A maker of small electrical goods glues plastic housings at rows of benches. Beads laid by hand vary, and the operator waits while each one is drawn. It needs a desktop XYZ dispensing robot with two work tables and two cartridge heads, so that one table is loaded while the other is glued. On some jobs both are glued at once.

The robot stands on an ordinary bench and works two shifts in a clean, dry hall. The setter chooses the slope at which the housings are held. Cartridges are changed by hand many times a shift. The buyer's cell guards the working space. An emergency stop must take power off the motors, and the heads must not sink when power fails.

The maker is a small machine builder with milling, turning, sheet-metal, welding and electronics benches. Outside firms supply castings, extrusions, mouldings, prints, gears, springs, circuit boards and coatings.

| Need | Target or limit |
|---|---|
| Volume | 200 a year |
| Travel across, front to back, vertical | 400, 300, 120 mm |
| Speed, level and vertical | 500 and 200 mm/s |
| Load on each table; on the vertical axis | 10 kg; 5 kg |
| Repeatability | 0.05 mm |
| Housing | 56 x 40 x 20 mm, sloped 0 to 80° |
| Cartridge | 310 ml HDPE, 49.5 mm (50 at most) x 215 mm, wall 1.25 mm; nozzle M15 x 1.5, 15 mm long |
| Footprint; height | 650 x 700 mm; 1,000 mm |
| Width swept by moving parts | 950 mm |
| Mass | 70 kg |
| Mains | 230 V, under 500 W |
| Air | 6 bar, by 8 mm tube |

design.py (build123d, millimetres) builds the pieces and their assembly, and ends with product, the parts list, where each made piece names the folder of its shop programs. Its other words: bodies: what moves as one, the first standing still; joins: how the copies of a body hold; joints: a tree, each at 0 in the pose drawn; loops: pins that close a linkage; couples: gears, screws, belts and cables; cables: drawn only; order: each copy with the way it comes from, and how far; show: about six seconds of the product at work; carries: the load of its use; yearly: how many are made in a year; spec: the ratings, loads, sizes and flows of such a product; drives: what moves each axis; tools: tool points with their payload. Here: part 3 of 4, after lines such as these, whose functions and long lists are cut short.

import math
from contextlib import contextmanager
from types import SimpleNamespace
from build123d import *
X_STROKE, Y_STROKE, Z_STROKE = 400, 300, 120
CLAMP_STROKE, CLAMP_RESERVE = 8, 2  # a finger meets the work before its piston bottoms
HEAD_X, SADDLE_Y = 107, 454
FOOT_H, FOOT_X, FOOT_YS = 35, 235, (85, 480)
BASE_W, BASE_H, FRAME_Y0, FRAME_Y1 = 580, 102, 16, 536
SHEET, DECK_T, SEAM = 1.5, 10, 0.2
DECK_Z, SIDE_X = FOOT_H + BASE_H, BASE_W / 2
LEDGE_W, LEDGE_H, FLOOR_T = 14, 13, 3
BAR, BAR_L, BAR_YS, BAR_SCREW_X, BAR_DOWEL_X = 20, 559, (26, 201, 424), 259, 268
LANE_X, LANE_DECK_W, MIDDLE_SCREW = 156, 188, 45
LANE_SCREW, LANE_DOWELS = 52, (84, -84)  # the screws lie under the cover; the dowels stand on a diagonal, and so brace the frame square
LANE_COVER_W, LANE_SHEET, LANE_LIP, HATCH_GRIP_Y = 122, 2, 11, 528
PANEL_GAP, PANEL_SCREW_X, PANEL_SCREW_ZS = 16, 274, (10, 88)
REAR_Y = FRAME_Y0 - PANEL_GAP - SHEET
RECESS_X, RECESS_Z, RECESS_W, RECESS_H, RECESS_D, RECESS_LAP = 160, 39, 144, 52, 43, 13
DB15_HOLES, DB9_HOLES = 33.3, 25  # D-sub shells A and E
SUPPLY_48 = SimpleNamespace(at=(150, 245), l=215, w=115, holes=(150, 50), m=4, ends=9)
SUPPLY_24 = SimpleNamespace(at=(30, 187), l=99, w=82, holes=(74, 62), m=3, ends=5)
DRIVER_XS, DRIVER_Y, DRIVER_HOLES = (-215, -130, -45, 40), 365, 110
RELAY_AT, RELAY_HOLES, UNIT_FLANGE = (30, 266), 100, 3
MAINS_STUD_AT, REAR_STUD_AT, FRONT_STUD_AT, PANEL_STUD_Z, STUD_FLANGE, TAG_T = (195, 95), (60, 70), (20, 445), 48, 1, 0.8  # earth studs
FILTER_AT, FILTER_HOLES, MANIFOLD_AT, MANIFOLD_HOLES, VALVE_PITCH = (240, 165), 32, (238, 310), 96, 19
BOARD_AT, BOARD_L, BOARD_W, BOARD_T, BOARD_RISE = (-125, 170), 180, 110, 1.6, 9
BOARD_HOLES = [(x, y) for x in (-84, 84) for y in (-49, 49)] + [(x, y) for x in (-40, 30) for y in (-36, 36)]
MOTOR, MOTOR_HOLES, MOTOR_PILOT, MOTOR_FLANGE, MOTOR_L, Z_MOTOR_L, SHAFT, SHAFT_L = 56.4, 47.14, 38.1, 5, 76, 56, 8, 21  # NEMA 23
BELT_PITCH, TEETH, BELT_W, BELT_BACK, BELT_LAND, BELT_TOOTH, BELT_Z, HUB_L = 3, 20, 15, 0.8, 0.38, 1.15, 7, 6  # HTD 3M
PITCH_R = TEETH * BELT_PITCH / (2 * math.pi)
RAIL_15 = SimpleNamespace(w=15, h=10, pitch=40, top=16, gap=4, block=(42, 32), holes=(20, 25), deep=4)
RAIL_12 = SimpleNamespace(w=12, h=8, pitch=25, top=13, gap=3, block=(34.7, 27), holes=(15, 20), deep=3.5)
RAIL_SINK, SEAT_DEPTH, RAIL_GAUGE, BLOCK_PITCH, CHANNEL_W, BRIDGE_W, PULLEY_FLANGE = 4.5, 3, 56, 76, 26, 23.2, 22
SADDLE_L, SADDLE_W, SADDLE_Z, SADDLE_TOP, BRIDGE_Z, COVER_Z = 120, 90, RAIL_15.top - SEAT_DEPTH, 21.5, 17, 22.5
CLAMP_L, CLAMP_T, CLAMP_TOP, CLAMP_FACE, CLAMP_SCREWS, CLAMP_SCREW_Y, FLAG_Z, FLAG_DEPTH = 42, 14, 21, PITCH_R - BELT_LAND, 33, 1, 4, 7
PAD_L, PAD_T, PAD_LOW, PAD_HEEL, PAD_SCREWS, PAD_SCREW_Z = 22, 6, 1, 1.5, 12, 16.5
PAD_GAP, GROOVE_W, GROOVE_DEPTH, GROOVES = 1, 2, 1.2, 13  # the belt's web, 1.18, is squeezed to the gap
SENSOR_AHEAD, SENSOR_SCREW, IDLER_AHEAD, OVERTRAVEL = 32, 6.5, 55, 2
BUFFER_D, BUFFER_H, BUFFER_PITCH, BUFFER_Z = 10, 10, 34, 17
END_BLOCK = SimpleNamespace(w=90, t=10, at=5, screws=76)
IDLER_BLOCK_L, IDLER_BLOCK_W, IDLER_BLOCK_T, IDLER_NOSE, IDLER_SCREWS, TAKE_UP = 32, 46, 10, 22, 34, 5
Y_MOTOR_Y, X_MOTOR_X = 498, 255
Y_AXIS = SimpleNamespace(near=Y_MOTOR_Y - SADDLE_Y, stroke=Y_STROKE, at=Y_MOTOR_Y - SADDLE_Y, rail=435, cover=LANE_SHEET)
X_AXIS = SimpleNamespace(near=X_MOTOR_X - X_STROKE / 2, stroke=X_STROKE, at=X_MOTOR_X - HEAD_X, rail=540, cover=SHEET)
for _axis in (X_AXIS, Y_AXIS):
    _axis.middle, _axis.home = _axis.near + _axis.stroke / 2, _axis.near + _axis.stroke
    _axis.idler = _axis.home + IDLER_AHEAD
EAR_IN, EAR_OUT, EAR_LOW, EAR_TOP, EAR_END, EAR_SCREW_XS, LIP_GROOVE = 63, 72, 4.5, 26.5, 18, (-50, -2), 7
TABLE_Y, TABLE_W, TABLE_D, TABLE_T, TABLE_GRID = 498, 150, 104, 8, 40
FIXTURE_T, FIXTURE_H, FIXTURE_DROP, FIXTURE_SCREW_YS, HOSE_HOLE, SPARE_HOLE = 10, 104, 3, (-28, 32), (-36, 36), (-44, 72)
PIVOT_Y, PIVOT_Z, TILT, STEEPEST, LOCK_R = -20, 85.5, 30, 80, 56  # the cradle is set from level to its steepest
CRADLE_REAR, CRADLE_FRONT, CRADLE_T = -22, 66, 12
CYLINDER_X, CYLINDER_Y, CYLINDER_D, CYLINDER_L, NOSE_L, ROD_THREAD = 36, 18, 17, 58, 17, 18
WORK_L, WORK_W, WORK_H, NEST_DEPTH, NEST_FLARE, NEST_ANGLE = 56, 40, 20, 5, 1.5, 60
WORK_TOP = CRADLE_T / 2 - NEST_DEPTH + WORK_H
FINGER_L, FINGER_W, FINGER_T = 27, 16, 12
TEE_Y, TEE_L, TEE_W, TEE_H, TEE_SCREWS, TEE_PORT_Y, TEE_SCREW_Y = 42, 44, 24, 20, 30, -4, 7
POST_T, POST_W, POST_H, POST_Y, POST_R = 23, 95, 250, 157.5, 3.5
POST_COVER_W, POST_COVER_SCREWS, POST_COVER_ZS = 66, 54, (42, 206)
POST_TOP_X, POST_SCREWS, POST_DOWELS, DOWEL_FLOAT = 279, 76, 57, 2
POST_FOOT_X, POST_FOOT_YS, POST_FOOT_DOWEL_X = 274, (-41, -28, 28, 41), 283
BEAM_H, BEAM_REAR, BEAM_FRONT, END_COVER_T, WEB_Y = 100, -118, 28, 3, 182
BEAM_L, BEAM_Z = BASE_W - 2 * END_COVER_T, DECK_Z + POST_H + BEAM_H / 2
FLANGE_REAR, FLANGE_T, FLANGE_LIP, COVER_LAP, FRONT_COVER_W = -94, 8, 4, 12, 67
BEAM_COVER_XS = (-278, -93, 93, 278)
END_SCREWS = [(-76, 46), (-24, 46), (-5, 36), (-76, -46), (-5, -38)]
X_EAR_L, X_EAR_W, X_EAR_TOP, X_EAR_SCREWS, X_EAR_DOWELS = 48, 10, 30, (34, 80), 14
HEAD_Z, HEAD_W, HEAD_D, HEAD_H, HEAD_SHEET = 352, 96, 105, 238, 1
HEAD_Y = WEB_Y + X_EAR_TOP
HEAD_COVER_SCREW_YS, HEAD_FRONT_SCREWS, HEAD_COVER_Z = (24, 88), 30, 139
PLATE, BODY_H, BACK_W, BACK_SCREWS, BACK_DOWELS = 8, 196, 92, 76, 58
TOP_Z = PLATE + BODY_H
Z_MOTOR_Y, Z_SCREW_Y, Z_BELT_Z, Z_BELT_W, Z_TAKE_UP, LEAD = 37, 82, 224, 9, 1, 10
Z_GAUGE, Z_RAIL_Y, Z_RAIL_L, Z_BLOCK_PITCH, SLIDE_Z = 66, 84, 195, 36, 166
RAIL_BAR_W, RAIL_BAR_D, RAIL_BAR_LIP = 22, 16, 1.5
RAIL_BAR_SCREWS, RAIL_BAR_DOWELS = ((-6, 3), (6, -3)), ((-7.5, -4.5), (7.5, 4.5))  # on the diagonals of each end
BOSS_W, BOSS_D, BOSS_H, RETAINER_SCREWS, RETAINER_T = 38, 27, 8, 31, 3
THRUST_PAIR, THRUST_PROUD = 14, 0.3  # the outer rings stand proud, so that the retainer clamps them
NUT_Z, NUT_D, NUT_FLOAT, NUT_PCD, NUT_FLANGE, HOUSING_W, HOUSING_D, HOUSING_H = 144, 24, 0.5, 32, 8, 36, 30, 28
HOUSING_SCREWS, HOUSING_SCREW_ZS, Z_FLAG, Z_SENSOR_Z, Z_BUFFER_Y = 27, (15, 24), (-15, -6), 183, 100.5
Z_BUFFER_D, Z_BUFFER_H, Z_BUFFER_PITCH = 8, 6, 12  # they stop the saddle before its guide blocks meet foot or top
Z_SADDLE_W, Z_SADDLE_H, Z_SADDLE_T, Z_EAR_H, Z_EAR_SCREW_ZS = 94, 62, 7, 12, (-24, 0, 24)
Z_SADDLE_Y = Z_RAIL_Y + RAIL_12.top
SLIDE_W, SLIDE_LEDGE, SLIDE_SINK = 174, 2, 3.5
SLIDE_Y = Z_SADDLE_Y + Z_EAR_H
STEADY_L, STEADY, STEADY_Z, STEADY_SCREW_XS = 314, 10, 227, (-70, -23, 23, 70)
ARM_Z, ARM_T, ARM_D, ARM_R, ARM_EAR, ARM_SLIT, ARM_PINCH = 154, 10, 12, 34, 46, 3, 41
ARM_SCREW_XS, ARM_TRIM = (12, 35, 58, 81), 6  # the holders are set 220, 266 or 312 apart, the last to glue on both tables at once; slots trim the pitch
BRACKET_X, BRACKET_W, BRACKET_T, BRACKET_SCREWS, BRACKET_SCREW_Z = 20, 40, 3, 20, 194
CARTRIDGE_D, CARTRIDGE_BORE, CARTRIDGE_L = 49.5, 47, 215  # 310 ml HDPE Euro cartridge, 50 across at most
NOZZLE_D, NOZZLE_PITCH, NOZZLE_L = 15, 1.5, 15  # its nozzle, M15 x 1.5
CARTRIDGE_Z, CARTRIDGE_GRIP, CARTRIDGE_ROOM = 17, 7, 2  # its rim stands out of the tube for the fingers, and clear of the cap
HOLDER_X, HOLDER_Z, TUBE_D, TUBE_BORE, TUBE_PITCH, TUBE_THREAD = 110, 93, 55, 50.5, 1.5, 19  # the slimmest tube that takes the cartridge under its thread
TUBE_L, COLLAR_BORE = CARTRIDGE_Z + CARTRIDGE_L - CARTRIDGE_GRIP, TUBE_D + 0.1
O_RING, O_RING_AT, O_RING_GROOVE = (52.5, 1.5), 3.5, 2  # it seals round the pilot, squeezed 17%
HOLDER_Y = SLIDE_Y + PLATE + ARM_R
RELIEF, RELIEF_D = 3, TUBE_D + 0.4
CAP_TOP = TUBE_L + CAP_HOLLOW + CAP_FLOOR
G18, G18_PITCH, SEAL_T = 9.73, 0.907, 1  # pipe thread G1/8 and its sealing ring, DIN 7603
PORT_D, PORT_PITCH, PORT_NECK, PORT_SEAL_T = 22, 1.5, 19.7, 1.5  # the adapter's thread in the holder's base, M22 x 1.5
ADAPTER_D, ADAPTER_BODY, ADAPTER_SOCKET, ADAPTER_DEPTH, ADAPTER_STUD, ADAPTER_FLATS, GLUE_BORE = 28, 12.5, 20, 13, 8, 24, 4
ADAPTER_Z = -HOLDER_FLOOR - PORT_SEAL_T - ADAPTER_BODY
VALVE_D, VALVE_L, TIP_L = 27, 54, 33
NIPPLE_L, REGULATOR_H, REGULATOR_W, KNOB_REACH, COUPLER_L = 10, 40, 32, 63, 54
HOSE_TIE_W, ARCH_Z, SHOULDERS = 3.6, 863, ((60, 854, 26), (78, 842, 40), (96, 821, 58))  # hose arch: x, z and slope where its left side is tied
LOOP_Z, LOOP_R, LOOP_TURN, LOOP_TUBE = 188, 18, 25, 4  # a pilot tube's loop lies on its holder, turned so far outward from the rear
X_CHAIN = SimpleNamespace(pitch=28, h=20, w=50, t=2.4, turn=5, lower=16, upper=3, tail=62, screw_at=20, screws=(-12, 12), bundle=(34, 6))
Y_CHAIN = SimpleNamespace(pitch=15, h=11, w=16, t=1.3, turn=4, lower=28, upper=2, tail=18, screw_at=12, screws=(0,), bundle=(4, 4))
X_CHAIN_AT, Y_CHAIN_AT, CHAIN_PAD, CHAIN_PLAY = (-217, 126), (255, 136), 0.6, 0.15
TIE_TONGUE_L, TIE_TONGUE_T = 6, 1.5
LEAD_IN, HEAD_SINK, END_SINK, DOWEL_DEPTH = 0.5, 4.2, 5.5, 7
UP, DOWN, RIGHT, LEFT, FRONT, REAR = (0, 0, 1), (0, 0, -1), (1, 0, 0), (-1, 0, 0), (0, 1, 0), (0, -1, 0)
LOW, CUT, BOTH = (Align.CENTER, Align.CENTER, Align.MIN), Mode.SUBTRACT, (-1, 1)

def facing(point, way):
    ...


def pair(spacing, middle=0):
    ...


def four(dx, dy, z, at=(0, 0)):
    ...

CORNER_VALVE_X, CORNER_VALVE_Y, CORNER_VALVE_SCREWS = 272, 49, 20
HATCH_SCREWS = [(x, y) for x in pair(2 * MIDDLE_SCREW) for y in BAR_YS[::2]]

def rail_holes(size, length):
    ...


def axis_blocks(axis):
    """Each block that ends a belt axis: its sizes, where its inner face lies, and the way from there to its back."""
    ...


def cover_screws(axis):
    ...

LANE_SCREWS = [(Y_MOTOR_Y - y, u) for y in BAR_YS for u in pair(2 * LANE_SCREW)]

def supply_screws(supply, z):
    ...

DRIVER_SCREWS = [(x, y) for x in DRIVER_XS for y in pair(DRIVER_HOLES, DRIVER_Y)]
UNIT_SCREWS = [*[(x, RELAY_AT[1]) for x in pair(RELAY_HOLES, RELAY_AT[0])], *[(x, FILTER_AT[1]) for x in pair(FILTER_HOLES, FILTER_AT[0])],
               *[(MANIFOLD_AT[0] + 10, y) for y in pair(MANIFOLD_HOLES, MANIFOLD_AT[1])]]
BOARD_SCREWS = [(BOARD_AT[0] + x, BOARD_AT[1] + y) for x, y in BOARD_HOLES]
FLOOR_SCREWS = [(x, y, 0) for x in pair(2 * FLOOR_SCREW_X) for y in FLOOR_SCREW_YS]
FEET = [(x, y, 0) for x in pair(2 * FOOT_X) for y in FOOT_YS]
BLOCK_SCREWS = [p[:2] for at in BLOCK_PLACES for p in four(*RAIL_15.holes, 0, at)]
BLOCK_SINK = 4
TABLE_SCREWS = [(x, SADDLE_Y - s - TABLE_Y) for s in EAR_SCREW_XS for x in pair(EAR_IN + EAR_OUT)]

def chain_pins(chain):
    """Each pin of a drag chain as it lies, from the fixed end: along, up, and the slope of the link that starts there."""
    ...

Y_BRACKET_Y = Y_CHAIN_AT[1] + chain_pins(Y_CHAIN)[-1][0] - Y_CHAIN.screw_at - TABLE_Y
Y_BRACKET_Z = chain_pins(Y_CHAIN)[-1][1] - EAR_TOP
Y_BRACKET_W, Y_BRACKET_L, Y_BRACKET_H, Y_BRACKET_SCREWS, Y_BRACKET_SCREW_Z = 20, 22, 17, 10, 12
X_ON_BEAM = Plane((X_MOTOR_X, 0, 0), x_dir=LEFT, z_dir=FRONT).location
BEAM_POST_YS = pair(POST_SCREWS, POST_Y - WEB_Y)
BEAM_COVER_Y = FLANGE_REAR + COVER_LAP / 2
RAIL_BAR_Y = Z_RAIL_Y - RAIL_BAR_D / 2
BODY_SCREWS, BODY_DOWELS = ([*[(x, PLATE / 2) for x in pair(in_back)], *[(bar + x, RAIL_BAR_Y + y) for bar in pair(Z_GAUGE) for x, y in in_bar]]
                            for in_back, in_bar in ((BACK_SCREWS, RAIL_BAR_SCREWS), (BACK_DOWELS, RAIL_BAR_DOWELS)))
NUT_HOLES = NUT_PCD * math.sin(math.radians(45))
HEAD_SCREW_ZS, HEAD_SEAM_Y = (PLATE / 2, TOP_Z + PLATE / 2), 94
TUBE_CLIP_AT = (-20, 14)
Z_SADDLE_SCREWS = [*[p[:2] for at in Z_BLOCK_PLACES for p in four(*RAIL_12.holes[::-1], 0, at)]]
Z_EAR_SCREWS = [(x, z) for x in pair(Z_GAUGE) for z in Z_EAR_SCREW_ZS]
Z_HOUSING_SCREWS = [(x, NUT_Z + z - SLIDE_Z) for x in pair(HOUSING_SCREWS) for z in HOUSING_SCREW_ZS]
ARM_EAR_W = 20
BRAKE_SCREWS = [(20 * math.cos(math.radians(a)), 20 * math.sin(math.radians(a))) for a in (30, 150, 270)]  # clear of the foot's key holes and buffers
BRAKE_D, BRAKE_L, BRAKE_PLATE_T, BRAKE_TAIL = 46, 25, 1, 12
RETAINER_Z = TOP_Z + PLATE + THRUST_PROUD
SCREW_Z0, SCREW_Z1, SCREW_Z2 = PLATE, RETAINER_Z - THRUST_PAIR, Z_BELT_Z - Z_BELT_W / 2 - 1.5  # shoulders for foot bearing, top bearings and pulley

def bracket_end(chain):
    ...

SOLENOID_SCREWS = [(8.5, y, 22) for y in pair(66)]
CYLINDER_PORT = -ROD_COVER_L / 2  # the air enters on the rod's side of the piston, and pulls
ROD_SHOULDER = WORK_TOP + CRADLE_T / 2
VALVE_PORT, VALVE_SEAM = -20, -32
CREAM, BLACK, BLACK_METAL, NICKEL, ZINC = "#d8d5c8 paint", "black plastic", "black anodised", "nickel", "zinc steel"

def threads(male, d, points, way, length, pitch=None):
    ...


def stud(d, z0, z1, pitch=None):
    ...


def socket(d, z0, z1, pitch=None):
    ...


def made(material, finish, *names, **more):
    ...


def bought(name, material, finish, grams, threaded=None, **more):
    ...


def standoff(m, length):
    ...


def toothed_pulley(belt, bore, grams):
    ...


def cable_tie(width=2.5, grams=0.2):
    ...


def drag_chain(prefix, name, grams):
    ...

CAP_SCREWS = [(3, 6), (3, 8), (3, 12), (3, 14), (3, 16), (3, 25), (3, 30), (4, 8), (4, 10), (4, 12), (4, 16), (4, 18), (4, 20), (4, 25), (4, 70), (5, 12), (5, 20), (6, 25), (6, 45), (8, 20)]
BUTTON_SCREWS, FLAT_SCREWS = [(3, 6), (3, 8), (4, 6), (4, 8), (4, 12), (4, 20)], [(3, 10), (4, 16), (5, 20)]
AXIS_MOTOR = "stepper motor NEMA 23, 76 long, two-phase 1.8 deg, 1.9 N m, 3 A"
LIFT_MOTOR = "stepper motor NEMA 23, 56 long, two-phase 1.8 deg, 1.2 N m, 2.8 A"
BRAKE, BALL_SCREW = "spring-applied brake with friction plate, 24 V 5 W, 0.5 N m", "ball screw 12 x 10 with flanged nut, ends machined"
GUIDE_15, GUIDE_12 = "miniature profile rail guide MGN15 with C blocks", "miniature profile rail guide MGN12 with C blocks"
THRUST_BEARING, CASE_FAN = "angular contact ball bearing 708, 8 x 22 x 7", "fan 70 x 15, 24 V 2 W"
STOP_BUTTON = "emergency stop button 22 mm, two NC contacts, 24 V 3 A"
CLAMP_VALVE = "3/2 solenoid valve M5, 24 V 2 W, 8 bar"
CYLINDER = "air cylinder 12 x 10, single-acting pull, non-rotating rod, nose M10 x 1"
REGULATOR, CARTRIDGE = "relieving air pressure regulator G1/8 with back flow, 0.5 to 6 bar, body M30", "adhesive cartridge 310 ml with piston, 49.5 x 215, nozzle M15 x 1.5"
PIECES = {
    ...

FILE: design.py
    **made("stainless steel 303", "stainless steel", "Cartridge adapter", threads=stud(PORT_D, ADAPTER_BODY + RELIEF, -ADAPTER_Z, PORT_PITCH)),
    **made("PA12", "#3b4290 paint", "Right cheek", "Left cheek"),
    **made("acetal (POM)", BLACK, "Clamp finger"),

    **{f"Cap screw M{m}x{l}": {"bought": f"ISO4762 M{m}x{l}"} for m, l in CAP_SCREWS},
    **{f"Button screw M{m}x{l}": {"bought": f"ISO7380 M{m}x{l}", "finish": "stainless steel"} for m, l in BUTTON_SCREWS},
    **{f"Flat screw M{m}x{l}": {"bought": f"ISO10642 M{m}x{l}", "finish": "stainless steel"} for m, l in FLAT_SCREWS},
    "Fan screw": bought("self-cutting fan screw 5 x 10", "steel", NICKEL, 1.4, stud(5, 0, -10, -1.6)),
    "Console screw": {"bought": "TAPPING 2.9x9.5"},
    "Set screw": {"bought": "ISO4026 M3x4"},
    "Nut M4": {"bought": "ISO4032 M4"},
    "Lock nut M4": {"bought": "ISO10511 M4"},
    "Nut M8": {"bought": "ISO4032 M8"},
    "Bearing nut": {"bought": "ISO4035 M8x1"},
    "Washer M3": {"bought": "ISO7089 M3"},
    "Washer M4": {"bought": "ISO7089 M4"},
    "Lock washer": bought("spring lock washer M4, DIN 127 B, 4.1 x 7.6 x 0.9", "zinc steel", ZINC, 0.2),
    "Earth stud": bought("weld stud M4 x 10, ISO 13918 PT, steel 4.8, copper plated", "mild steel S235", "copper", 0.9, stud(4, 2, 10)),
    "Dowel": {"bought": "ISO2338 4x12"},
    "Frame dowel": {"bought": "ISO2338 4x16"},
    "Head dowel": {"bought": "ISO2338 3x14"},
    "Home flag": {"bought": "ISO2338 3x20"},
    "Pivot screw": bought("ISO 7379 shoulder bolt 6 x 10, M5", "steel", "blackened steel", 6, stud(5, -FIXTURE_T, -FIXTURE_T - 9.5)),
    "Thumb screw": bought("DIN 464 knurled screw M5 x 20", "steel", "stainless steel", 17, stud(5, 0, -20)),
    "Panel spacer": standoff(4, PANEL_GAP),
    "Board spacer": {"bought": f"STANDOFF M3x{FLOOR_T + BOARD_RISE}"},
    "Jack post": standoff(3, 5),
    "Foot": bought("machine foot 40, rubber sole, stud M8", "steel", "black rubber", 55, stud(8, 21, 55)),
    "Buffer": bought(f"rubber stop {BUFFER_D} x {BUFFER_H} with stud M3, 70 Shore A", "rubber", "black rubber", 2, stud(3, 0, -5)),
    "Z buffer": bought(f"polyurethane stop {Z_BUFFER_D} x {Z_BUFFER_H} with stud M3, 95 Shore A", "TPU", "black rubber", 1, stud(3, 0, -5)),

    "Y rail": bought(GUIDE_15, "steel", "steel", 460),
    "X rail": bought(GUIDE_15, "steel", "steel", 570),
    "Guide block": bought(GUIDE_15, "steel", "steel", 59, threads(False, 3, four(*RAIL_15.holes, RAIL_15.top), DOWN, RAIL_15.deep)),
    "Z rail": bought(GUIDE_12, "steel", "steel", 127),
    "Z guide block": bought(GUIDE_12, "steel", "steel", 34, threads(False, 3, four(*RAIL_12.holes, RAIL_12.top), DOWN, RAIL_12.deep)),
    "Motor": bought(AXIS_MOTOR, "steel", "black paint", 1035),
    "Motor shaft": bought(AXIS_MOTOR, "steel", "steel", 15),
    "Z motor": bought(LIFT_MOTOR, "steel", "black paint", 670),
    "Z motor shaft": bought(LIFT_MOTOR, "steel", "steel", 15),
    "Brake": bought(BRAKE, "steel", "blackened steel", 190),
    "Brake disc": bought(BRAKE, "steel", "steel", 20),
    "Brake plate": bought(BRAKE, "steel", "steel", 12),
    "Pulley": toothed_pulley(BELT_W, SHAFT, 13),
    "Z motor pulley": toothed_pulley(Z_BELT_W, SHAFT, 10),
    "Z screw pulley": toothed_pulley(Z_BELT_W, 6, 11),
    "Idler": bought("toothed idler pulley HTD 3M, 20 teeth, for 15 wide, bore 11", "aluminium", "aluminium", 8),
    "Y belt": bought("endless toothed belt HTD 858-3M-15, polyurethane with steel cords", "TPU", "black rubber", 36, flexible=True),
    "X belt": bought("endless toothed belt HTD 1080-3M-15, polyurethane with steel cords", "TPU", "black rubber", 45, flexible=True),
    "Z belt": bought("toothed belt HTD 150-3M-9", "rubber", "black rubber", 4, flexible=True),
    "Idler bearing inner": {"bought": "BEARING 685"},
    "Idler bearing outer": {"bought": "BEARING 685"},
    "Foot bearing inner": {"bought": "BEARING 696"},
    "Foot bearing outer": {"bought": "BEARING 696"},
    "Top bearing inner": bought(THRUST_BEARING, "steel", "steel", 4),
    "Top bearing outer": bought(THRUST_BEARING, "steel", "steel", 8),
    "Ball screw": bought(BALL_SCREW, "steel", "steel", 165, stud(8, RETAINER_Z - 1, SCREW_Z2, 1)),
    "Ball nut": bought(BALL_SCREW, "steel", "steel", 120),
    **drag_chain("X", "drag chain 15 x 40, pitch 28, R43, with end brackets", 14),
    **drag_chain("Y", "drag chain 8 x 10, pitch 15, R18, with end brackets", 1.5),

    "Home sensor": bought("slotted photoelectric sensor 24 V, NPN, slot 5", "PC", BLACK, 3),
    "Motor supply": bought("enclosed switching supply 230 V to 48 V 7.3 A, 350 W, with inrush limiter and terminal cover", "aluminium", "aluminium", 760,
                           threads(False, 4, four(*SUPPLY_48.holes, 0), UP, 4)),
    "Logic supply": bought("enclosed switching supply 230 V to 24 V 2.2 A, 50 W, with terminal cover", "aluminium", "aluminium", 230,
                           threads(False, 3, four(*SUPPLY_24.holes, 0), UP, 4)),
    "Stepper driver": bought("microstep driver 24 to 72 V, 4.2 A peak", "aluminium", "black paint", 280),
    "Stop relay": bought("two-channel safety relay 24 V 2 W with monitored reset, three paths of two force-guided contacts in series, 250 V 8 A", "PBT-GF30", "yellow plastic", 210),
    "Earth tag": bought("crimp eyelet M4 for 1.5 mm2", "copper", "tin", 1),
    "Fan": bought(CASE_FAN, "PBT-GF30", BLACK, 30),
    "Fan rotor": bought(CASE_FAN, "PBT-GF30", BLACK, 15),
    "Mains inlet": bought("snap-in mains inlet IEC 60320 C14 with two-pole switch and fuse T4A, 250 V", "PA6", BLACK, 30),
    "Signal socket": bought("D-sub socket, 15 pins", "steel", NICKEL, 9, threads(False, 3, [(x, 0, 0) for x in pair(DB15_HOLES)], DOWN, 5)),
    "Serial socket": bought("D-sub socket, 9 pins", "steel", NICKEL, 7, threads(False, 3, [(x, 0, 0) for x in pair(DB9_HOLES)], DOWN, 5)),
    "Push button": bought("metal push button 19 mm, two NO contacts, 24 V 2 A", "stainless steel", "stainless steel", 20, stud(19, 0, -16, 1)),
    "Selector": bought("two-position program selector 19 mm, 24 V 2 A", "PA6", BLACK, 22, stud(19, 0, -16, 1)),
    "USB port": bought("panel USB-A socket 19 mm", "PA6", BLACK, 15, stud(19, 0, -16, 1)),
    "Button nut": bought("thin brass nut M19 x 1", "brass", NICKEL, 3, socket(19, 0, 3, 1)),
    "Stop button": bought(STOP_BUTTON, "PA6", "yellow plastic", 35, stud(22, 0, -13, 1.5)),
    "Stop button head": bought(STOP_BUTTON, "PA6", "red plastic", 10),
    "Stop button nut": bought("thin plastic nut M22 x 1.5", "PA6", BLACK, 2, socket(22, 0, 5, 1.5)),
    **made("FR4", "green plastic", "Motion board"),

    "Air inlet": bought("bulkhead push-in union for tube 8, M14 x 1", "brass", NICKEL, 24, stud(14, 0, -14, 1)),
    "Air inlet nut": bought("thin brass nut M14 x 1", "brass", NICKEL, 4, socket(14, 0, 4, 1)),
    "Air filter": bought("in-line air filter 5 micron for tube 8, with holder, 10 bar", "PC", "white plastic", 30),
    "Valve manifold": bought("air manifold, three stations and two plain outlets, 8 bar", "aluminium", "aluminium", 160, threads(False, 3, [(x, y, 20) for x, y, _ in SOLENOID_SCREWS], DOWN, 6)),
    "Solenoid valves": bought("bank of three 3/2 solenoid valves 24 V 4.5 W, 8 bar", "PA6", BLACK, 110),
    "Clamp valve": bought(CLAMP_VALVE, "brass", "brass", 65, socket(5, 0, 5) + threads(False, 5, [(4, -15, 5)], FRONT, 5)
                          + threads(True, 8, [(0, 27, 10)], UP, 12, 0.75)),
    "Clamp valve coil": bought(CLAMP_VALVE, "PA6", BLACK, 20, threads(False, 8, [(0, 27, 10)], UP, 13, 0.75)),
    "Straight fitting": bought("straight push-in connector M5 with seal, for tube 4", "brass", NICKEL, 4, stud(5, 0, -4)),
    "Elbow": bought("compact push-in swivel elbow M5 with seal, for tube 4", "brass", NICKEL, 6, stud(5, 0, -4)),
    "Long elbow": bought("long push-in swivel elbow M5 with seal, for tube 4", "brass", NICKEL, 11, stud(5, 0, -4)),
    "Clamp cylinder": bought(CYLINDER, "stainless steel", "chrome", 48,
                             stud(10, 0, NOSE_L, 1) + threads(False, 5, [(0, -CYLINDER_D / 2, CYLINDER_PORT)], FRONT, 5)),
    "Clamp rod": bought(CYLINDER, "stainless steel", "chrome", 14, stud(4, ROD_SHOULDER, ROD_SHOULDER + ROD_THREAD)),
    "Nose nut": bought("thin nut M10 x 1, 13 across flats", "steel", NICKEL, 2, socket(10, 0, 4, 1)),
    "Workpiece": bought("plastic housing to be glued", "ABS", "light grey plastic", 18, prop=True),
    "Cartridge": bought(CARTRIDGE, "HDPE", "white plastic", 370, stud(NOZZLE_D, 0, -NOZZLE_L, NOZZLE_PITCH)),
    "Cartridge piston": bought(CARTRIDGE, "HDPE", "white plastic", 7),
    "Outlet valve": bought("air-operated suck-back dispensing valve, inlet G1/8, Luer lock outlet", "aluminium", "aluminium", 95,
                           socket(G18, 0, -ADAPTER_STUD - 1, G18_PITCH) + threads(False, 5, [(VALVE_D / 2 - 1.5, 0, VALVE_PORT)], LEFT, 5)),
    "Dispensing tip": bought("tapered dispensing tip, 18 gauge, Luer lock", "PP", "green plastic", 0.4),
    "Sealing ring": bought("flat sealing ring DIN 7603 10 x 13.5 x 1, aluminium", "aluminium", "aluminium", 0.2),
    "Adapter ring": bought("flat sealing ring DIN 7603 22 x 27 x 1.5, aluminium", "aluminium", "aluminium", 0.8),
    "Holder O-ring": {"bought": "ORING {}x{}".format(*O_RING), "material": "rubber NBR", "finish": "black rubber"},
    "Nipple": bought("hexagon double nipple G1/8", "brass", NICKEL, 15, stud(G18, 0, -7, G18_PITCH) + stud(G18, NIPPLE_L, NIPPLE_L + 7, G18_PITCH)),
    "Regulator": bought(REGULATOR, "zinc", BLACK, 140,
                        threads(True, 30, [(20, 0, 0)], RIGHT, 15, 1.5) +
                        [t for s in BOTH for t in socket(G18, s * REGULATOR_H / 2, s * (REGULATOR_H / 2 - 8), G18_PITCH)
                         + threads(False, G18, [(0, s * REGULATOR_W / 2, 0)], (0, -s, 0), 8, G18_PITCH)]),
    "Red regulator ring": bought("knurled plastic nut M30 x 1.5, red", "acetal (POM)", "#a01c30 plastic", 5, socket(30, 0, 11, 1.5)),
    "Black regulator ring": bought("knurled plastic nut M30 x 1.5, black", "acetal (POM)", BLACK, 5, socket(30, 0, 11, 1.5)),
    "Gauge": bought("manometer 40, 0 to 10 bar, G1/8 at the back", "steel", BLACK, 55, stud(G18, 0, -7, G18_PITCH)),
    "Port plug": bought("blanking screw G1/8 with hexagon socket", "brass", NICKEL, 5, stud(G18, 0, -7, G18_PITCH)),
    "Coupler": bought("quick air coupling with plug G1/8, for tube 6", "brass", "chrome", 45, stud(G18, 0, -7, G18_PITCH)),
    "Y piece": bought("push-in Y connector for tube 6", "PBT-GF30", BLACK, 7),
    "Hose tie": cable_tie(HOSE_TIE_W),
    "Holder tie": cable_tie(HOSE_TIE_W, 1),
    "Tube clip": bought("nylon cable clip 15, screw-on", "PA6", BLACK, 2),
}


# ---------------------------------------------------------------- assembly
# Set screws, the bearing nut, the holders' bases and adapters and all screws of the drives and of what moves are set with medium thread locker

PLACES, BODIES, JOINS, JOINTS, COUPLES, LOOPS, DRIVES, TOOLS, ORDER = {}, {"frame": []}, [], [], [], [], [], [], []
BENCHES = [ORDER]
HERE, FLIP, TO_REAR, TO_FRONT = Location(), Rot(180, 0, 0), Rot(90, 0, 0), Rot(-90, 0, 0)
HANDS = {-1: "Left", 1: "Right"}
LANES = {-1: "y1", 1: "y2"}
ELBOW_REACH, LONG_REACH = 14, 31


def copies(name, piece):
    return [place * piece for place in PLACES[name]]


def rounded(vector):
    return [round(v, 4) + 0 for v in vector]


def outward(side):
    """Turns +x to the given side."""
    return Rot(0, 0, 90 - 90 * side)


class Frame:
    """A place on one body, by which copies are set and put into the order of assembly."""

    def __init__(self, place=HERE, body="frame"):
        self.place, self.body = place, body

    def at(self, place=HERE, body=None):
        return Frame(self.place * place, body or self.body)

    def point(self, point=(0, 0, 0)):
        return rounded((self.place * Pos(*point)).position)

    def way(self, way):
        return rounded((self.place * Pos(*way)).position - self.place.position)

    def copy(self, piece, place=HERE):
        PLACES.setdefault(piece, []).append(self.place * place)
        BODIES.setdefault(self.body, []).append(f"{piece}-{len(PLACES[piece])}")
        return BODIES[self.body][-1]

    def put(self, names, way=None, travel=40, **how):
        if way:
            how.update({"from": self.way(Vector(way).normalized()), "travel": travel})
        BENCHES[-1].append({"put": list(names), **how})
        return names

    def fit(self, piece, place=HERE, way=None, travel=40):
        return self.put([self.copy(piece, place)], way, travel)[0]

    def fit_all(self, piece, places, way, travel=40):
        return self.put([self.copy(piece, place) for place in places], way, travel)

    def screws(self, piece, points, out, travel=25):
        """Fasteners with their heads at the points, driven in from the side that 'out' points to."""
        return self.fit_all(piece, [facing(p, out) for p in points], out, travel)

    def dowels(self, piece, points, out, into):
        """Pins pressed into a copy, with their inner ends at the points."""
        JOINS.extend([dowel, into, "press"] for dowel in self.screws(piece, points, out))

    def moving(self, name, kind, place, axis=UP, **more):
        """A new body, on a joint at its origin."""
        child = self.at(place, name)
        JOINTS.append({"name": name, "type": kind, "on": self.body, "moves": name, "at": child.point(), "axis": child.way(axis), **more})
        return child

    @contextmanager
    def aside(self, name, way, travel=60):
        """What is fitted meanwhile is built on a bench of its own, and comes in as one."""
        BENCHES.append([])
        yield
        steps = BENCHES.pop()
        BENCHES[-1].append({"group": name, "steps": steps})
        self.put([f"@{name}"], way, travel)


WORLD = Frame()
BASE, BEAM = WORLD.at(Pos(0, 0, FOOT_H)), WORLD.at(Pos(0, WEB_Y, BEAM_Z))
TRAY, CONSOLE = BASE.at(Pos(0, 0, FLOOR_T)), BASE.at(Pos(0, FRAME_Y1, 0))

RECESS = BASE.at(Pos(RECESS_X, REAR_Y + SHEET, RECESS_Z))


EARTH_TAGS = {}


def fit_earth_tags(seat, fastener, **turns):
    for k, (name, turn) in enumerate(turns.items()):
        EARTH_TAGS[name] = seat.at(Pos(0, 0, k * TAG_T) * Rot(0, 0, turn))
        EARTH_TAGS[name].fit("Earth tag", HERE, UP, 12)
    seat.fit("Lock washer", Pos(0, 0, len(turns) * TAG_T), UP, 12)
    seat.screws(fastener, [(0, 0, len(turns) * TAG_T + 0.9)], UP, 12)


def fit_earth_stud(seat, sheet, **turns):
    JOINS.append([seat.fit("Earth stud", HERE, UP, 12), sheet, "weld"])
    fit_earth_tags(seat.at(Pos(0, 0, STUD_FLANGE)), "Nut M4", **turns)


def fit_frame():
    BASE.fit("Right side rail", Pos(SIDE_X, 0, 0))
    bars = [BASE.fit(piece, Pos(0, y, BASE_H - DECK_T), LEFT) for piece, y in zip(("Rear cross bar", "Gantry bar", "Cross bar"), BAR_YS)]
    BASE.fit("Left side rail", Pos(-SIDE_X, 0, 0), LEFT)
    BASE.screws("Flat screw M5x20", [(x, y, BASE_H) for x in pair(2 * BAR_SCREW_X) for y in BAR_YS], UP)
    for bar, y, lane_dowel in zip(bars[::2], BAR_YS[::2], LANE_DOWELS):
        for piece, xs in (("Frame dowel", pair(2 * BAR_DOWEL_X)), ("Dowel", pair(2 * LANE_X, lane_dowel))):
            BASE.dowels(piece, [(x, y, BASE_H - DECK_T - DOWEL_DEPTH) for x in xs], UP, bar)
    fit_earth_tags(BASE.at(Pos(REAR_STUD_AT[0], BAR_YS[0], BASE_H - DECK_T - BAR) * FLIP), "Cap screw M4x8", frame=-90)


def fit_hatch():
    BASE.fit("Middle deck", Pos(0, 0, BASE_H), UP)
    BASE.screws("Flat screw M4x16", [(x, y, BASE_H) for x, y in HATCH_SCREWS], UP)
    BASE.screws("Button screw M4x8", [(0, HATCH_GRIP_Y, BASE_H)], UP)


def fit_pulley(rotor, piece, belt, shaft, way):
    pulley = rotor.fit(piece, HERE, way)
    hub = rotor.at(Pos(0, 0, -belt / 2 - 1.5 - HUB_L / 2))
    hub.screws("Set screw", [(shaft / 2 + 3.5, 0, 0)], RIGHT, 8)  # on the shaft's flat
    hub.screws("Set screw", [(0, -shaft / 2 - 4, 0)], REAR, 8)
    return pulley


def fit_bearing(piece, inner, outer, z, way, travel=40):
    return inner.put([inner.copy(f"{piece} inner", Pos(0, 0, z)), outer.copy(f"{piece} outer", Pos(0, 0, z))], way, travel)


def fit_guides(bed, axis, name, carriage):
    """Rails, blocks, idler and home sensor of a belt axis."""
    bed.fit_all(f"{name[0].upper()} rail", [Pos(axis.middle, y, -SEAT_DEPTH) for y in pair(RAIL_GAUGE)], UP)
    bed.screws("Cap screw M3x12", [(axis.middle + x, y, RAIL_15.h - SEAT_DEPTH - RAIL_SINK) for y in pair(RAIL_GAUGE) for x in rail_holes(RAIL_15, axis.rail)], UP, 40)
    for x in pair(BLOCK_PITCH)[::-1]:
        carriage.fit_all("Guide block", [Pos(x, y, -SEAT_DEPTH) for y in pair(RAIL_GAUGE)], LEFT, axis.at + x + 70)
    seat = bed.at(Pos(axis.idler, 0, -DECK_T))
    with seat.aside(f"{name} tensioner", DOWN, 40):
        JOINS.append([seat.fit("Idler block"), seat.fit("Idler pin", HERE, UP), "press"])
    for piece, z in (("Washer M4", 0), ("Cap screw M4x20", 0.8)):
        seat.screws(piece, [(0, y, -IDLER_BLOCK_T - z) for y in pair(IDLER_SCREWS)], DOWN)
    pin = bed.at(Pos(axis.idler, 0, BELT_Z) * Rot(0, 0, -math.degrees(axis.at / PITCH_R)))
    wheel = pin.moving(f"{name} idler", "hinge", HERE)
    with pin.aside(f"{name} idler wheel", UP, 40):
        idler = wheel.fit("Idler")
        for z in (-5, 0):
            JOINS.append([fit_bearing("Idler bearing", pin, wheel, z, UP)[1], idler, "press"])
    pin.fit("Washer M3", Pos(0, 0, 5), UP)
    pin.screws("Cap screw M3x6", [(0, 0, 5.5)], UP)
    bed.fit("Home sensor", Pos(axis.home + SENSOR_AHEAD, 0, -SEAT_DEPTH), UP)
    bed.screws("Cap screw M3x8", [(axis.home + SENSOR_AHEAD + SENSOR_SCREW, 0, 2 - SEAT_DEPTH)], UP, 40)
    return idler


def fit_belt_drive(bed, axis, name, carriage, idler):
    """Motor, belt, saddle and end blocks of a belt axis."""
    letter, flange = name[0].upper(), bed.at(Pos(0, 0, -DECK_T))
    rotor = flange.moving(f"{name} rotor", "hinge", Rot(0, 0, -math.degrees(axis.at / PITCH_R)))
    with bed.aside(f"{name} motor", DOWN, 110):
        motor = bed.put([flange.copy("Motor"), rotor.copy("Motor shaft")])
        pulley = fit_pulley(rotor.at(Pos(0, 0, DECK_T + BELT_Z)), "Pulley", BELT_W, SHAFT, UP)
    flange.screws("Cap screw M4x10", four(MOTOR_HOLES, MOTOR_HOLES, -MOTOR_FLANGE), DOWN, 90)
    belt, = bed.put([bed.copy(f"{letter} belt", Pos(0, 0, BELT_Z))], in_place="wound")  # laid over both pulleys while the tensioner is slack
    with bed.aside(f"{name} belt clamp", UP):
        clamp = carriage.fit("Belt clamp")
        carriage.dowels("Home flag", [(CLAMP_L / 2 - FLAG_DEPTH, 0, FLAG_Z)], RIGHT, clamp)
    carriage.put([carriage.copy("Belt pad", Pos(0, CLAMP_FACE))], path=[carriage.way((0, 2, 0)), carriage.way((0, 0, 40))])
    carriage.screws("Cap screw M3x14", [(x, CLAMP_FACE + PAD_GAP + PAD_T, PAD_SCREW_Z) for x in pair(PAD_SCREWS)], FRONT, 16)
    carriage.fit(f"{letter} saddle", HERE, UP)
    carriage.screws("Flat screw M3x10", [(x, CLAMP_SCREW_Y, SADDLE_TOP) for x in pair(CLAMP_SCREWS)], UP)
    carriage.screws("Cap screw M3x8", [(x, y, SADDLE_TOP - BLOCK_SINK) for x, y in BLOCK_SCREWS], UP)
    for k, (size, x, way) in enumerate(axis_blocks(axis)):
        block = bed.at(Pos(x, 0, 0) * outward(way))
        if k < 2:
            with block.aside(f"{name} stop {k + 1}", UP):
                block.fit("End block" if size is END_BLOCK else "Stop block")
                block.screws("Buffer", [(0, y, BUFFER_Z) for y in pair(BUFFER_PITCH)], LEFT)
        else:
            block.fit("End block", HERE, UP)
        block.screws("Cap screw M4x25", [(size.at, y, COVER_Z - END_SINK) for y in pair(size.screws)], UP, 40)
    COUPLES.append({"follows": rotor.body, "drive": name, "ratio": 360 / (TEETH * BELT_PITCH), "between": [pulley, clamp], "belt": belt})
    COUPLES.append({"follows": f"{name} idler", "drive": rotor.body, "ratio": 1, "between": [idler, pulley], "belt": belt})
    DRIVES.append({"joint": name, "by": motor, "rated": 95, "peak": 135, "speed": 500})  # 0.9 and 1.3 N m at the pulley; the belt is tensioned to 50 N a run


def belt_slide(bed, axis, name):
    """The slide counts toward the motor."""
    return bed.moving(name, "slide", Pos(axis.at, 0, 0), LEFT, range=[axis.at - axis.home, axis.at - axis.near])


def first_lifted(chain, axis):
    """The first link that leaves the trough within the stroke."""
    return chain.lower - math.ceil((axis.home - axis.at) / (2 * chain.pitch))


def fit_chain(trough, chain, axis, name, carrier, way, travel=60):
    """Returns the frames of its anchor, its links and its moving end."""
    letter, pins, bend = name[0].upper(), chain_pins(chain), 180 / chain.turn
    start = trough.at(Pos(0, 0, CHAIN_PAD + chain.h / 2))
    links = [start]
    with start.aside(f"{name} chain", way, travel):
        anchor = last = start.fit(f"{letter} chain anchor")
        for k, (x, z, slope) in enumerate(pins):
            link = start.at(Pos(x, 0, z) * Rot(0, -slope, 0), links[-1].body)
            if k == len(pins) - 1:
                LOOPS.append({"between": [link.body, carrier.body], "at": link.point(), "axis": link.way(REAR)})
                link = link.at(HERE, carrier.body)
            elif k >= first_lifted(chain, axis):
                bent = slope - pins[k - 1][2]
                link = link.moving(f"{name} link {k}", "hinge", HERE, REAR, range=[-bent, bend - bent], limp=True)
            this, = link.put([link.copy(f"{letter} chain {'end' if k == len(pins) - 1 else 'link'}")], in_place="opened")  # its cheeks spring over the pins
            if link.body == "frame":
                JOINS.append([this, last, "linked"])  # a hinge that never lifts within the stroke
            links.append(link)
            last = this
    seat = chain.h / 2 + CHAIN_PAD - 2
    start.screws("Button screw M3x8", [(-chain.screw_at, y, -seat) for y in chain.screws], UP)
    links[-1].screws("Button screw M3x6", [(chain.screw_at, y, seat) for y in chain.screws], DOWN)
    for end, bracket in [(links[-1], last)] + [(start.at(Rot(0, 180, 0)), anchor)] * (chain is X_CHAIN):
        tie, = end.put([end.copy(f"{letter} chain tie", Pos(bracket_end(chain) + TIE_TONGUE_L / 2, 0, 0))], in_place="tied")
        JOINS.append([tie, bracket, "tie"])
    return links


def fit_cradle(table, name):
    cradle = table.moving(f"{name} tilt", "hinge", Pos(0, PIVOT_Y, PIVOT_Z) * Rot(-TILT, 0, 0), RIGHT, range=[TILT - STEEPEST, TILT])
    tilt = JOINTS[-1]
    with table.aside(f"{name} cradle", UP, 110):
        plate = cradle.fit("Cradle")
        JOINS.append([cradle.fit("Workpiece", Pos(0, CYLINDER_Y, WORK_TOP - WORK_H), UP), plate, "rests"])
        tee = cradle.at(Pos(0, TEE_Y, -CRADLE_T / 2))
        with tee.aside(f"{name} air tee", DOWN):
            tee.fit("Clamp manifold")
            tee.fit("Elbow", Plane((0, TEE_PORT_Y, -TEE_H), REAR, DOWN).location, DOWN)
            for side in BOTH:
                tee.fit("Elbow", Plane((side * TEE_L / 2, TEE_PORT_Y, -TEE_H / 2), DOWN, (side, 0, 0)).location, (side, 0, 0))
        tee.screws("Cap screw M3x25", [(x, TEE_SCREW_Y, -TEE_H) for x in pair(TEE_SCREWS)], DOWN, 40)
        for side in BOTH:
            nose = cradle.at(Pos(side * CYLINDER_X, CYLINDER_Y, -CRADLE_T / 2))
            rod = nose.moving(f"{name} {HANDS[side].lower()} clamp", "slide", outward(side), range=[0, CLAMP_STROKE])
            cylinder = nose.put([nose.copy("Clamp cylinder"), rod.copy("Clamp rod")], DOWN, 60)
            nose.fit("Nose nut", Pos(0, 0, CRADLE_T) * Rot(0, 0, 30), UP)
            nose.fit("Elbow", Plane((0, -CYLINDER_D / 2, CYLINDER_PORT), (-side, 0, 0), REAR).location, REAR)
            rod.fit("Clamp finger", Pos(0, 0, ROD_SHOULDER), UP)
            rod.fit("Lock nut M4", Pos(0, 0, ROD_SHOULDER + FINGER_T), UP)
            DRIVES.append({"joint": rod.body, "by": cylinder, "rated": 35, "peak": 45, "speed": 100})  # at 5 and 6 bar, less the spring
    return cradle, tilt


def fit_lane(side):
    name = LANES[side]
    bed = WORLD.at(Plane((side * LANE_X, Y_MOTOR_Y, DECK_Z), REAR, UP).location)
    carriage = belt_slide(bed, Y_AXIS, name)
    with bed.aside(f"{name} lane", UP, 110):
        bed.fit("Lane deck")
        fit_belt_drive(bed, Y_AXIS, name, carriage, fit_guides(bed, Y_AXIS, name, carriage))
    bed.screws("Cap screw M4x12", [(x, u, -HEAD_SINK) for x, u in LANE_SCREWS], UP)
    BASE.screws("Cap screw M4x70", [(side * LANE_X, FRAME_Y0, BASE_H - DECK_T - IDLER_BLOCK_T / 2)], REAR, 80)
    bed.fit("Lane cover", HERE, UP)
    bed.screws("Button screw M3x8", cover_screws(Y_AXIS), UP)
    table = WORLD.at(Pos(side * LANE_X, TABLE_Y, DECK_Z + EAR_TOP), name)
    TOOLS.append({"on": table.fit("Table", HERE, UP), "at": table.point((0, 0, TABLE_T)), "payload_kg": 10})
    table.screws("Cap screw M4x12", [(x, y, TABLE_T - HEAD_SINK) for x, y in TABLE_SCREWS], UP)
    wall = TABLE_W / 2 + FIXTURE_T
    with table.aside(f"{name} fixture", UP):
        cheek = table.fit("Fixture side", Pos(side * (wall - FIXTURE_T / 2), 0, 0))
        cradle, tilt = fit_cradle(table, name)
        table.fit("Fixture side", Pos(-side * (wall - FIXTURE_T / 2), 0, 0), (-side, 0, 0))
        for s in (-side, side):
            cradle.screws("Pivot screw", [(s * wall, 0, 0)], (s, 0, 0))
            tilt["holds_by"] = [*cradle.screws("Thumb screw", [(s * wall, LOCK_R, 0)], (s, 0, 0)), cheek]
        bracket = table.at(Pos(side * wall, Y_BRACKET_Y, Y_BRACKET_Z) * outward(side))
        bracket.fit("Table chain bracket", HERE, RIGHT)
        bracket.screws("Button screw M3x8", [(BRACKET_T, y, Y_BRACKET_SCREW_Z) for y in pair(Y_BRACKET_SCREWS)], RIGHT)
    for s in BOTH:
        table.screws("Cap screw M4x16", [(s * wall, y, TABLE_T / 2) for y in FIXTURE_SCREW_YS], (s, 0, 0))
    trough = WORLD.at(Plane((side * Y_CHAIN_AT[0], Y_CHAIN_AT[1], DECK_Z), FRONT, UP).location)
    return SimpleNamespace(bed=bed, table=table, cradle=cradle, links=fit_chain(trough, Y_CHAIN, Y_AXIS, name, table, RIGHT, FRAME_Y1))


def fit_clamp_valve(side):
    valve = WORLD.at(Pos(side * CORNER_VALVE_X, CORNER_VALVE_Y, DECK_Z))
    with valve.aside(f"{LANES[side]} clamp valve", UP):
        valve.put([valve.copy("Clamp valve"), valve.copy("Clamp valve coil")])
        valve.fit("Straight fitting", FLIP, DOWN)
        valve.fit("Long elbow", Plane((4, -15, 5), UP, REAR).location, REAR)
    valve.screws("Cap screw M3x16", [(0, y, 10) for y in pair(CORNER_VALVE_SCREWS)], UP)


def fit_post(side):
    post = WORLD.at(Pos(side * SIDE_X, POST_Y, DECK_Z) * outward(side))
    with post.aside(f"{HANDS[side].lower()} post", UP):
        column = post.fit("Post")
        post.dowels("Dowel", [(POST_FOOT_DOWEL_X - SIDE_X, y, DOWEL_DEPTH) for y in pair(POST_DOWELS)], DOWN, column)
        post.dowels("Dowel", [(POST_TOP_X - SIDE_X, POST_DOWELS / 2, POST_H - DOWEL_DEPTH)], UP, column)
        post.fit("Post cover", Pos(-POST_T, 0, 0), LEFT)
        post.screws("Button screw M3x6", [(-POST_T, y, z) for y in pair(POST_COVER_SCREWS) for z in POST_COVER_ZS], LEFT)
    foot = WORLD.at(Pos(side * POST_FOOT_X, POST_Y, DECK_Z - DECK_T))
    foot.screws("Cap screw M6x25", [(0, y, 0) for y in POST_FOOT_YS[:-1]], DOWN, 130)
    foot.screws("Cap screw M6x45", [(0, POST_FOOT_YS[-1], -BAR)], DOWN, 130)


def fit_beam():
    bed, top = BEAM.at(X_ON_BEAM), BEAM_H / 2
    carriage = belt_slide(bed, X_AXIS, "x")
    with BEAM.aside("beam", UP):
        BEAM.fit("Beam")
        idler = fit_guides(bed, X_AXIS, "x", carriage)
    for side in BOTH:
        bolts = [BEAM.copy("Cap screw M8x20", Pos(side * POST_TOP_X, y, t - top)) for y, t in zip(BEAM_POST_YS, (FLANGE_T, FLANGE_LIP))]
        BEAM.put(bolts, path=[[0, 0, 25], [side * 30, 0, 0]])
    fit_belt_drive(bed, X_AXIS, "x", carriage, idler)
    carriage.dowels("Dowel", [(x, -X_EAR_SCREWS[1] / 2, X_EAR_TOP - 6) for x in pair(X_EAR_DOWELS)], UP, "X saddle-1")
    bed.fit("Beam front cover", HERE, UP)
    bed.screws("Button screw M3x6", cover_screws(X_AXIS), UP)
    for side in BOTH:
        BEAM.fit(f"{HANDS[side]} end cover", Pos(side * (BEAM_L + END_COVER_T) / 2 - END_COVER_T / 2, 0, 0), (side, 0, 0))
        BEAM.screws("Button screw M3x8", [(side * SIDE_X, y, z) for y, z in END_SCREWS], (side, 0, 0))
    BEAM.screws("Button screw M4x20", [(-SIDE_X, -DECK_T - IDLER_BLOCK_T / 2, 0)], LEFT)
    BEAM.fit("Beam rear cover", HERE, REAR, 60)  # once the belt is tensioned and its idler locked
    for side in BOTH:
        BEAM.screws("Button screw M3x6", [(x, BEAM_COVER_Y, side * top) for x in BEAM_COVER_XS], (0, 0, side))


def fit_z_unit(head, lift):
    """Foot, rails, ball screw, top plate and motor."""
    spindle = head.at(Pos(0, Z_SCREW_Y, 0))
    screw, nut = spindle.moving("z screw", "hinge", HERE), lift.at(Pos(0, Z_SCREW_Y, NUT_Z))
    head.fit("Head foot")
    head.screws("Z buffer", [(x, Z_BUFFER_Y, PLATE) for x in pair(Z_BUFFER_PITCH)], UP)
    with head.aside("ball screw", UP):
        drive = head.put([screw.copy("Ball screw"), nut.copy("Ball nut")])
        JOINS.append([fit_bearing("Foot bearing", screw, spindle, PLATE - 5, DOWN)[0], drive[0], "press"])
        housing = nut.fit("Nut housing", HERE, UP, 110)
        nut.screws("Cap screw M4x16", four(NUT_HOLES, NUT_HOLES, -NUT_FLANGE), DOWN)
        JOINS.append([nut.fit("Home flag", Pos(*Z_FLAG, HOUSING_H - FLAG_DEPTH), UP), housing, "press"])
    middle = PLATE + BODY_H / 2
    for side, x in zip(BOTH, pair(Z_GAUGE)):
        with head.aside(f"{HANDS[side].lower()} z guide", UP, 240):
            bar = head.fit("Rail bar", Pos(x, Z_RAIL_Y, middle))
            for end in BOTH:
                head.dowels("Head dowel", [(x + u, RAIL_BAR_Y + v, middle + end * (BODY_H / 2 - DOWEL_DEPTH)) for u, v in RAIL_BAR_DOWELS], (0, 0, end), bar)
            head.fit("Z rail", Plane((x, Z_RAIL_Y, middle), UP, FRONT).location, FRONT)
            head.screws("Cap screw M3x8", [(x, Z_RAIL_Y + RAIL_12.h - RAIL_SINK, middle + z) for z in rail_holes(RAIL_12, Z_RAIL_L)], FRONT)
            for z in pair(Z_BLOCK_PITCH, SLIDE_Z):
                lift.fit("Z guide block", Plane((x, Z_RAIL_Y, z), UP, FRONT).location, UP, 90)
            if side < 0:
                head.fit("Home sensor", Plane((x + RAIL_BAR_W / 2, RAIL_BAR_Y, Z_SENSOR_Z), UP, RIGHT).location, RIGHT)
                head.screws("Cap screw M3x6", [(x + RAIL_BAR_W / 2 + 2, RAIL_BAR_Y, Z_SENSOR_Z + SENSOR_SCREW)], RIGHT)
    head.screws("Cap screw M4x16", [(x, y, 0) for x, y in BODY_SCREWS[2:]], DOWN)
    flange = head.at(Pos(0, Z_MOTOR_Y, TOP_Z))
    rotor = flange.moving("z rotor", "hinge", HERE)
    with head.aside("head top", UP, 100):
        head.fit("Head top", Pos(0, 0, TOP_Z))
        head.screws("Z buffer", [(x, Z_BUFFER_Y, TOP_Z) for x in pair(Z_BUFFER_PITCH)], DOWN)
        motor = head.put([flange.copy("Z motor"), rotor.copy("Z motor shaft")], DOWN)
        flange.screws("Cap screw M4x12", four(MOTOR_HOLES, MOTOR_HOLES, -MOTOR_FLANGE), DOWN, 70)
    head.screws("Cap screw M4x16", [(x, y, TOP_Z + PLATE) for x, y in BODY_SCREWS[2:]], UP)
    for z in (SCREW_Z1, SCREW_Z1 + THRUST_PAIR / 2):
        fit_bearing("Top bearing", screw, spindle, z, UP, 50)
    screw.fit("Bearing nut", Pos(0, 0, RETAINER_Z), UP)
    spindle.fit("Bearing retainer", Pos(0, 0, RETAINER_Z), UP)
    spindle.screws("Cap screw M3x8", [(x, 0, RETAINER_Z + RETAINER_T) for x in pair(RETAINER_SCREWS)], UP)
    pulleys = [fit_pulley(rotor.at(Pos(0, 0, Z_BELT_Z - TOP_Z)), "Z motor pulley", Z_BELT_W, SHAFT, UP),
               fit_pulley(screw.at(Pos(0, 0, Z_BELT_Z) * FLIP), "Z screw pulley", Z_BELT_W, 6, DOWN)]
    belt, = head.put([head.copy("Z belt", Pos(0, Z_MOTOR_Y, Z_BELT_Z) * Rot(0, 0, 90))], in_place="wound")  # slid on together with its pulleys
    COUPLES.append({"follows": "z screw", "drive": "z", "ratio": -360 / LEAD, "between": drive, "unit": True})
    COUPLES.append({"follows": "z rotor", "drive": "z screw", "ratio": 1, "between": pulleys, "belt": belt})
    DRIVES.append({"joint": "z", "by": motor, "rated": 215, "peak": 320, "speed": 200, "brake": True})  # 0.4 and 0.6 N m at 1200 rpm
    saddle = lift.at(Pos(0, Z_SADDLE_Y, SLIDE_Z))
    saddle.fit("Z saddle", HERE, FRONT)
    saddle.screws("Cap screw M3x6", [(x, Z_SADDLE_T - BLOCK_SINK, z) for x, z in Z_SADDLE_SCREWS], FRONT)
    saddle.screws("Cap screw M3x8", [(x, Z_SADDLE_T - BLOCK_SINK, z) for x, z in Z_HOUSING_SCREWS], FRONT)
    spindle.fit("Brake plate", HERE, DOWN)  # once the ball nut is tightened through the foot
    head.put([spindle.copy("Brake", Pos(0, 0, -BRAKE_PLATE_T)), screw.copy("Brake disc", Pos(0, 0, -BRAKE_PLATE_T))], DOWN)
    spindle.screws("Cap screw M3x30", [(x, y, -BRAKE_PLATE_T - BRAKE_L) for x, y in BRAKE_SCREWS], DOWN, 40)


VALVE_Z = ADAPTER_Z - SEAL_T
TIP_Z, REGULATOR_Z = VALVE_Z - VALVE_L - TIP_L, CAP_TOP + NIPPLE_L + 2 * SEAL_T + REGULATOR_H / 2


def fit_sealed(port, piece, place=HERE):
    port.fit("Sealing ring", HERE, UP)
    port.fit(piece, Pos(0, 0, SEAL_T) * place, UP)


def loop_seat(lift, side):
    """On a holder's axis; its x points to where the pilot tube is tied."""
    return lift.at(Pos(side * HOLDER_X, HOLDER_Y, LOOP_Z) * Rot(0, 0, side * LOOP_TURN - 90))


def fit_holder(lift, side):
    hand = HANDS[side].lower()
    arms, collars = [lift.at(Pos(side * HOLDER_X, HOLDER_Y, z) * Rot(0, 90 - 90 * side, 0)) for z in (ARM_Z, STEADY_Z)], []
    for arm in arms:
        collars.append(arm.fit("Holder arm", HERE, FRONT))
        arm.screws("Cap screw M4x18", [(x - HOLDER_X, ARM_D - ARM_R, 0) for x in ARM_SCREW_XS[::2]], FRONT)
    holder = lift.at(Pos(side * HOLDER_X, HOLDER_Y, HOLDER_Z))
    tube = holder.fit("Holder tube", HERE, UP, 150)
    for arm, collar in zip(arms, collars):
        JOINS.append([tube, collar, "clamp"])
        arm.screws("Cap screw M5x20", [(ARM_PINCH, ARM_EAR_W / 2, 0)], FRONT)
    with holder.aside(f"{hand} holder base", DOWN):
        holder.fit("Holder base", FLIP)
        holder.fit("Holder O-ring", Pos(0, 0, O_RING_AT), UP)
        holder.fit("Adapter ring", Pos(0, 0, ADAPTER_Z + ADAPTER_BODY), DOWN)
        holder.fit("Cartridge adapter", Pos(0, 0, ADAPTER_Z), DOWN)
    cartridge = holder.at(Pos(0, 0, CARTRIDGE_Z))  # the end of its soft nozzle seals in the adapter
    holder.put([cartridge.copy("Cartridge"), cartridge.copy("Cartridge piston")], UP, CARTRIDGE_L + 30)
    valve = holder.at(Pos(0, 0, VALVE_Z) * outward(side))
    valve.fit("Sealing ring", HERE, DOWN)
    nose = valve.fit("Outlet valve", HERE, DOWN)
    valve.fit("Elbow", Plane((VALVE_D / 2 - 1.5, 0, VALVE_PORT), DOWN, RIGHT).location, RIGHT)
    tip = valve.fit("Dispensing tip", Pos(0, 0, -VALVE_L - 2), DOWN)
    JOINS.append([tip, nose, "press"])  # a Luer taper that its lock thread draws tight
    with holder.aside(f"{hand} cap", UP):
        holder.fit("Holder cap", Pos(0, 0, TUBE_L))
        holder.fit("Holder O-ring", Pos(0, 0, TUBE_L - O_RING_AT), DOWN)
        fit_sealed(holder.at(Pos(0, 0, CAP_TOP)), "Nipple")
        fit_sealed(holder.at(Pos(0, 0, CAP_TOP + SEAL_T + NIPPLE_L)), "Regulator", Pos(0, 0, REGULATOR_H / 2) * outward(side))
        regulator = holder.at(Pos(0, 0, REGULATOR_Z))
        regulator.screws(f"{'Red' if side > 0 else 'Black'} regulator ring", [(side * 20, 0, 0)], (side, 0, 0), 50)
        fit_sealed(regulator.at(Pos(0, REGULATOR_W / 2, 0) * TO_FRONT), "Gauge")
        fit_sealed(regulator.at(Pos(0, -REGULATOR_W / 2, 0) * TO_REAR), "Port plug")
        fit_sealed(regulator.at(Pos(0, 0, REGULATOR_H / 2)), "Coupler")
    tie, = lift.put([loop_seat(lift, side).copy("Holder tie")], in_place="tied")
    JOINS.append([tie, tube, "tie"])
    return tip, holder.point((0, 0, TIP_Z))


def arch_shoulders(lift, side):
    """The z of each runs down along the hose."""
    return [lift.at(Pos(side * x, HOLDER_Y, z - HEAD_Z) * Rot(0, side * (90 + slope), 0)) for x, z, slope in SHOULDERS]


def fit_head():
    head = WORLD.at(Pos(HEAD_X, HEAD_Y, HEAD_Z), "x")
    lift = head.moving("z", "slide", Pos(0, Z_SCREW_Y, SLIDE_Z), range=[-Z_STROKE, 0]).at(Pos(0, -Z_SCREW_Y, -SLIDE_Z))
    back = head.fit("Head back", HERE, FRONT)
    head.screws("Cap screw M5x12", [(x, PLATE - 5, z) for x in pair(X_EAR_SCREWS[0]) for z in pair(X_EAR_SCREWS[1], BEAM_Z - HEAD_Z)], FRONT)
    with head.aside("z unit", FRONT):
        fit_z_unit(head, lift)
    for z, out in ((PLATE + DOWEL_DEPTH, DOWN), (TOP_Z - DOWEL_DEPTH, UP)):
        head.dowels("Head dowel", [(x, y, z) for x, y in BODY_DOWELS[:2]], out, back)
    head.screws("Cap screw M4x16", [(x, y, 0) for x, y in BODY_SCREWS[:2]], DOWN)
    head.screws("Cap screw M4x16", [(x, y, TOP_Z + PLATE) for x, y in BODY_SCREWS[:2]], UP)
    with head.aside("head cover", UP, 250):
        head.fit("Head cover")
        clip = head.at(Pos(*TUBE_CLIP_AT, HEAD_H))
        clip.fit("Tube clip", Rot(0, 0, 90), UP)
        clip.screws("Button screw M4x8", [(0, 0, 1.6)], UP)
        clip.screws("Lock nut M4", [(0, 0, -HEAD_SHEET)], DOWN)
    for side in BOTH:
        head.screws("Button screw M3x6", [(side * (HEAD_W / 2 + HEAD_SHEET), y, z) for y in HEAD_COVER_SCREW_YS for z in HEAD_SCREW_ZS], (side, 0, 0))
    head.fit("Head front", HERE, FRONT)
    head.screws("Button screw M3x6", [(x, HEAD_D + HEAD_SHEET, z) for x in pair(HEAD_FRONT_SCREWS) for z in HEAD_SCREW_ZS], FRONT)
    head.fit("Head chain bracket", HERE, REAR)
    head.screws("Cap screw M4x10", [(x, -HEAD_SHEET - BRACKET_T, BRACKET_SCREW_Z) for x in pair(BRACKET_SCREWS, BRACKET_X)], REAR)
    lift.fit("Slide plate", Pos(0, SLIDE_Y, SLIDE_Z), FRONT)
    lift.screws("Cap screw M3x16", [(x, SLIDE_Y + PLATE - SLIDE_SINK, SLIDE_Z + z) for x, z in Z_EAR_SCREWS], FRONT)
    lift.fit("Steady bar", Pos(0, SLIDE_Y, STEADY_Z), FRONT)
    lift.screws("Cap screw M4x18", [(x, SLIDE_Y + PLATE / 2, STEADY_Z + STEADY / 2) for x in STEADY_SCREW_XS], UP)
    for side in BOTH:
        tip, point = fit_holder(lift, side)
        TOOLS.append({"on": tip, "at": point, "payload_kg": 2.5})  # the two share the slide's 5 kg
    lift.fit("Y piece", Pos(0, HOLDER_Y, ARCH_Z - HEAD_Z), UP)  # the hoses carry it
    lift.put([shoulder.copy("Hose tie") for shoulder in arch_shoulders(lift, -1)], in_place="tied")
    trough = WORLD.at(Pos(*X_CHAIN_AT, BEAM_Z + BEAM_H / 2))
    return SimpleNamespace(body=head, lift=lift, links=fit_chain(trough, X_CHAIN, X_AXIS, "x", head, (0, -2, 1)))


def supply_frame(supply):
    return TRAY.at(Pos(*supply.at) * Rot(0, 0, -90))


BOARD, MANIFOLD = TRAY.at(Pos(*BOARD_AT, BOARD_RISE)), TRAY.at(Pos(*MANIFOLD_AT))


def fit_tray():
    with BASE.aside("electrics tray", DOWN, 80):
        floor = BASE.fit("Floor plate")
        for at, turns in ((MAINS_STUD_AT, {"mains": 200}), (REAR_STUD_AT, {"to_supplies": 90, "to_panel": 270, "to_frame": 180}), (FRONT_STUD_AT, {"to_console": 90})):
            fit_earth_stud(TRAY.at(Pos(*at)), floor, **turns)
        JOINS.extend([spacer, floor, "press"] for spacer in BASE.fit_all("Board spacer", [Pos(*at) for at in BOARD_SCREWS], DOWN))  # clinched
        for supply, piece, screw in ((SUPPLY_48, "Motor supply", "Button screw M4x6"), (SUPPLY_24, "Logic supply", "Button screw M3x6")):
            supply_frame(supply).fit(piece, HERE, UP)
            BASE.screws(screw, supply_screws(supply, 0), DOWN)
        TRAY.fit_all("Stepper driver", [Pos(x, DRIVER_Y) for x in DRIVER_XS], UP)
        TRAY.fit("Stop relay", Pos(*RELAY_AT), UP)
        TRAY.fit("Air filter", Pos(*FILTER_AT), UP)
        MANIFOLD.fit("Valve manifold", HERE, UP)
        MANIFOLD.fit("Solenoid valves", HERE, UP)
        MANIFOLD.screws("Cap screw M3x6", SOLENOID_SCREWS, UP)
        TRAY.screws("Cap screw M3x6", [(x, y, UNIT_FLANGE) for x, y in DRIVER_SCREWS + UNIT_SCREWS], UP, 50)
        BOARD.fit("Motion board", HERE, UP)
        BOARD.screws("Cap screw M3x6", [(x, y, BOARD_T) for x, y in BOARD_HOLES], UP)
        for k, (x, y, _) in enumerate(FEET):
            with BASE.aside(f"foot {k + 1}", DOWN):
                WORLD.fit("Foot", Pos(x, y))
                BASE.fit("Nut M8", Pos(x, y) * FLIP, UP)
        TRAY.screws("Nut M8", FEET, UP)
    BASE.screws("Button screw M4x12", FLOOR_SCREWS, DOWN)


def fit_d_sub(wall, piece, holes):
    """The wall's outer face is z = 0."""
    wall.fit(piece, Pos(0, 0, -SHEET), DOWN, 15)
    wall.screws("Jack post", [(x, 0, 0) for x in pair(holes)], UP)
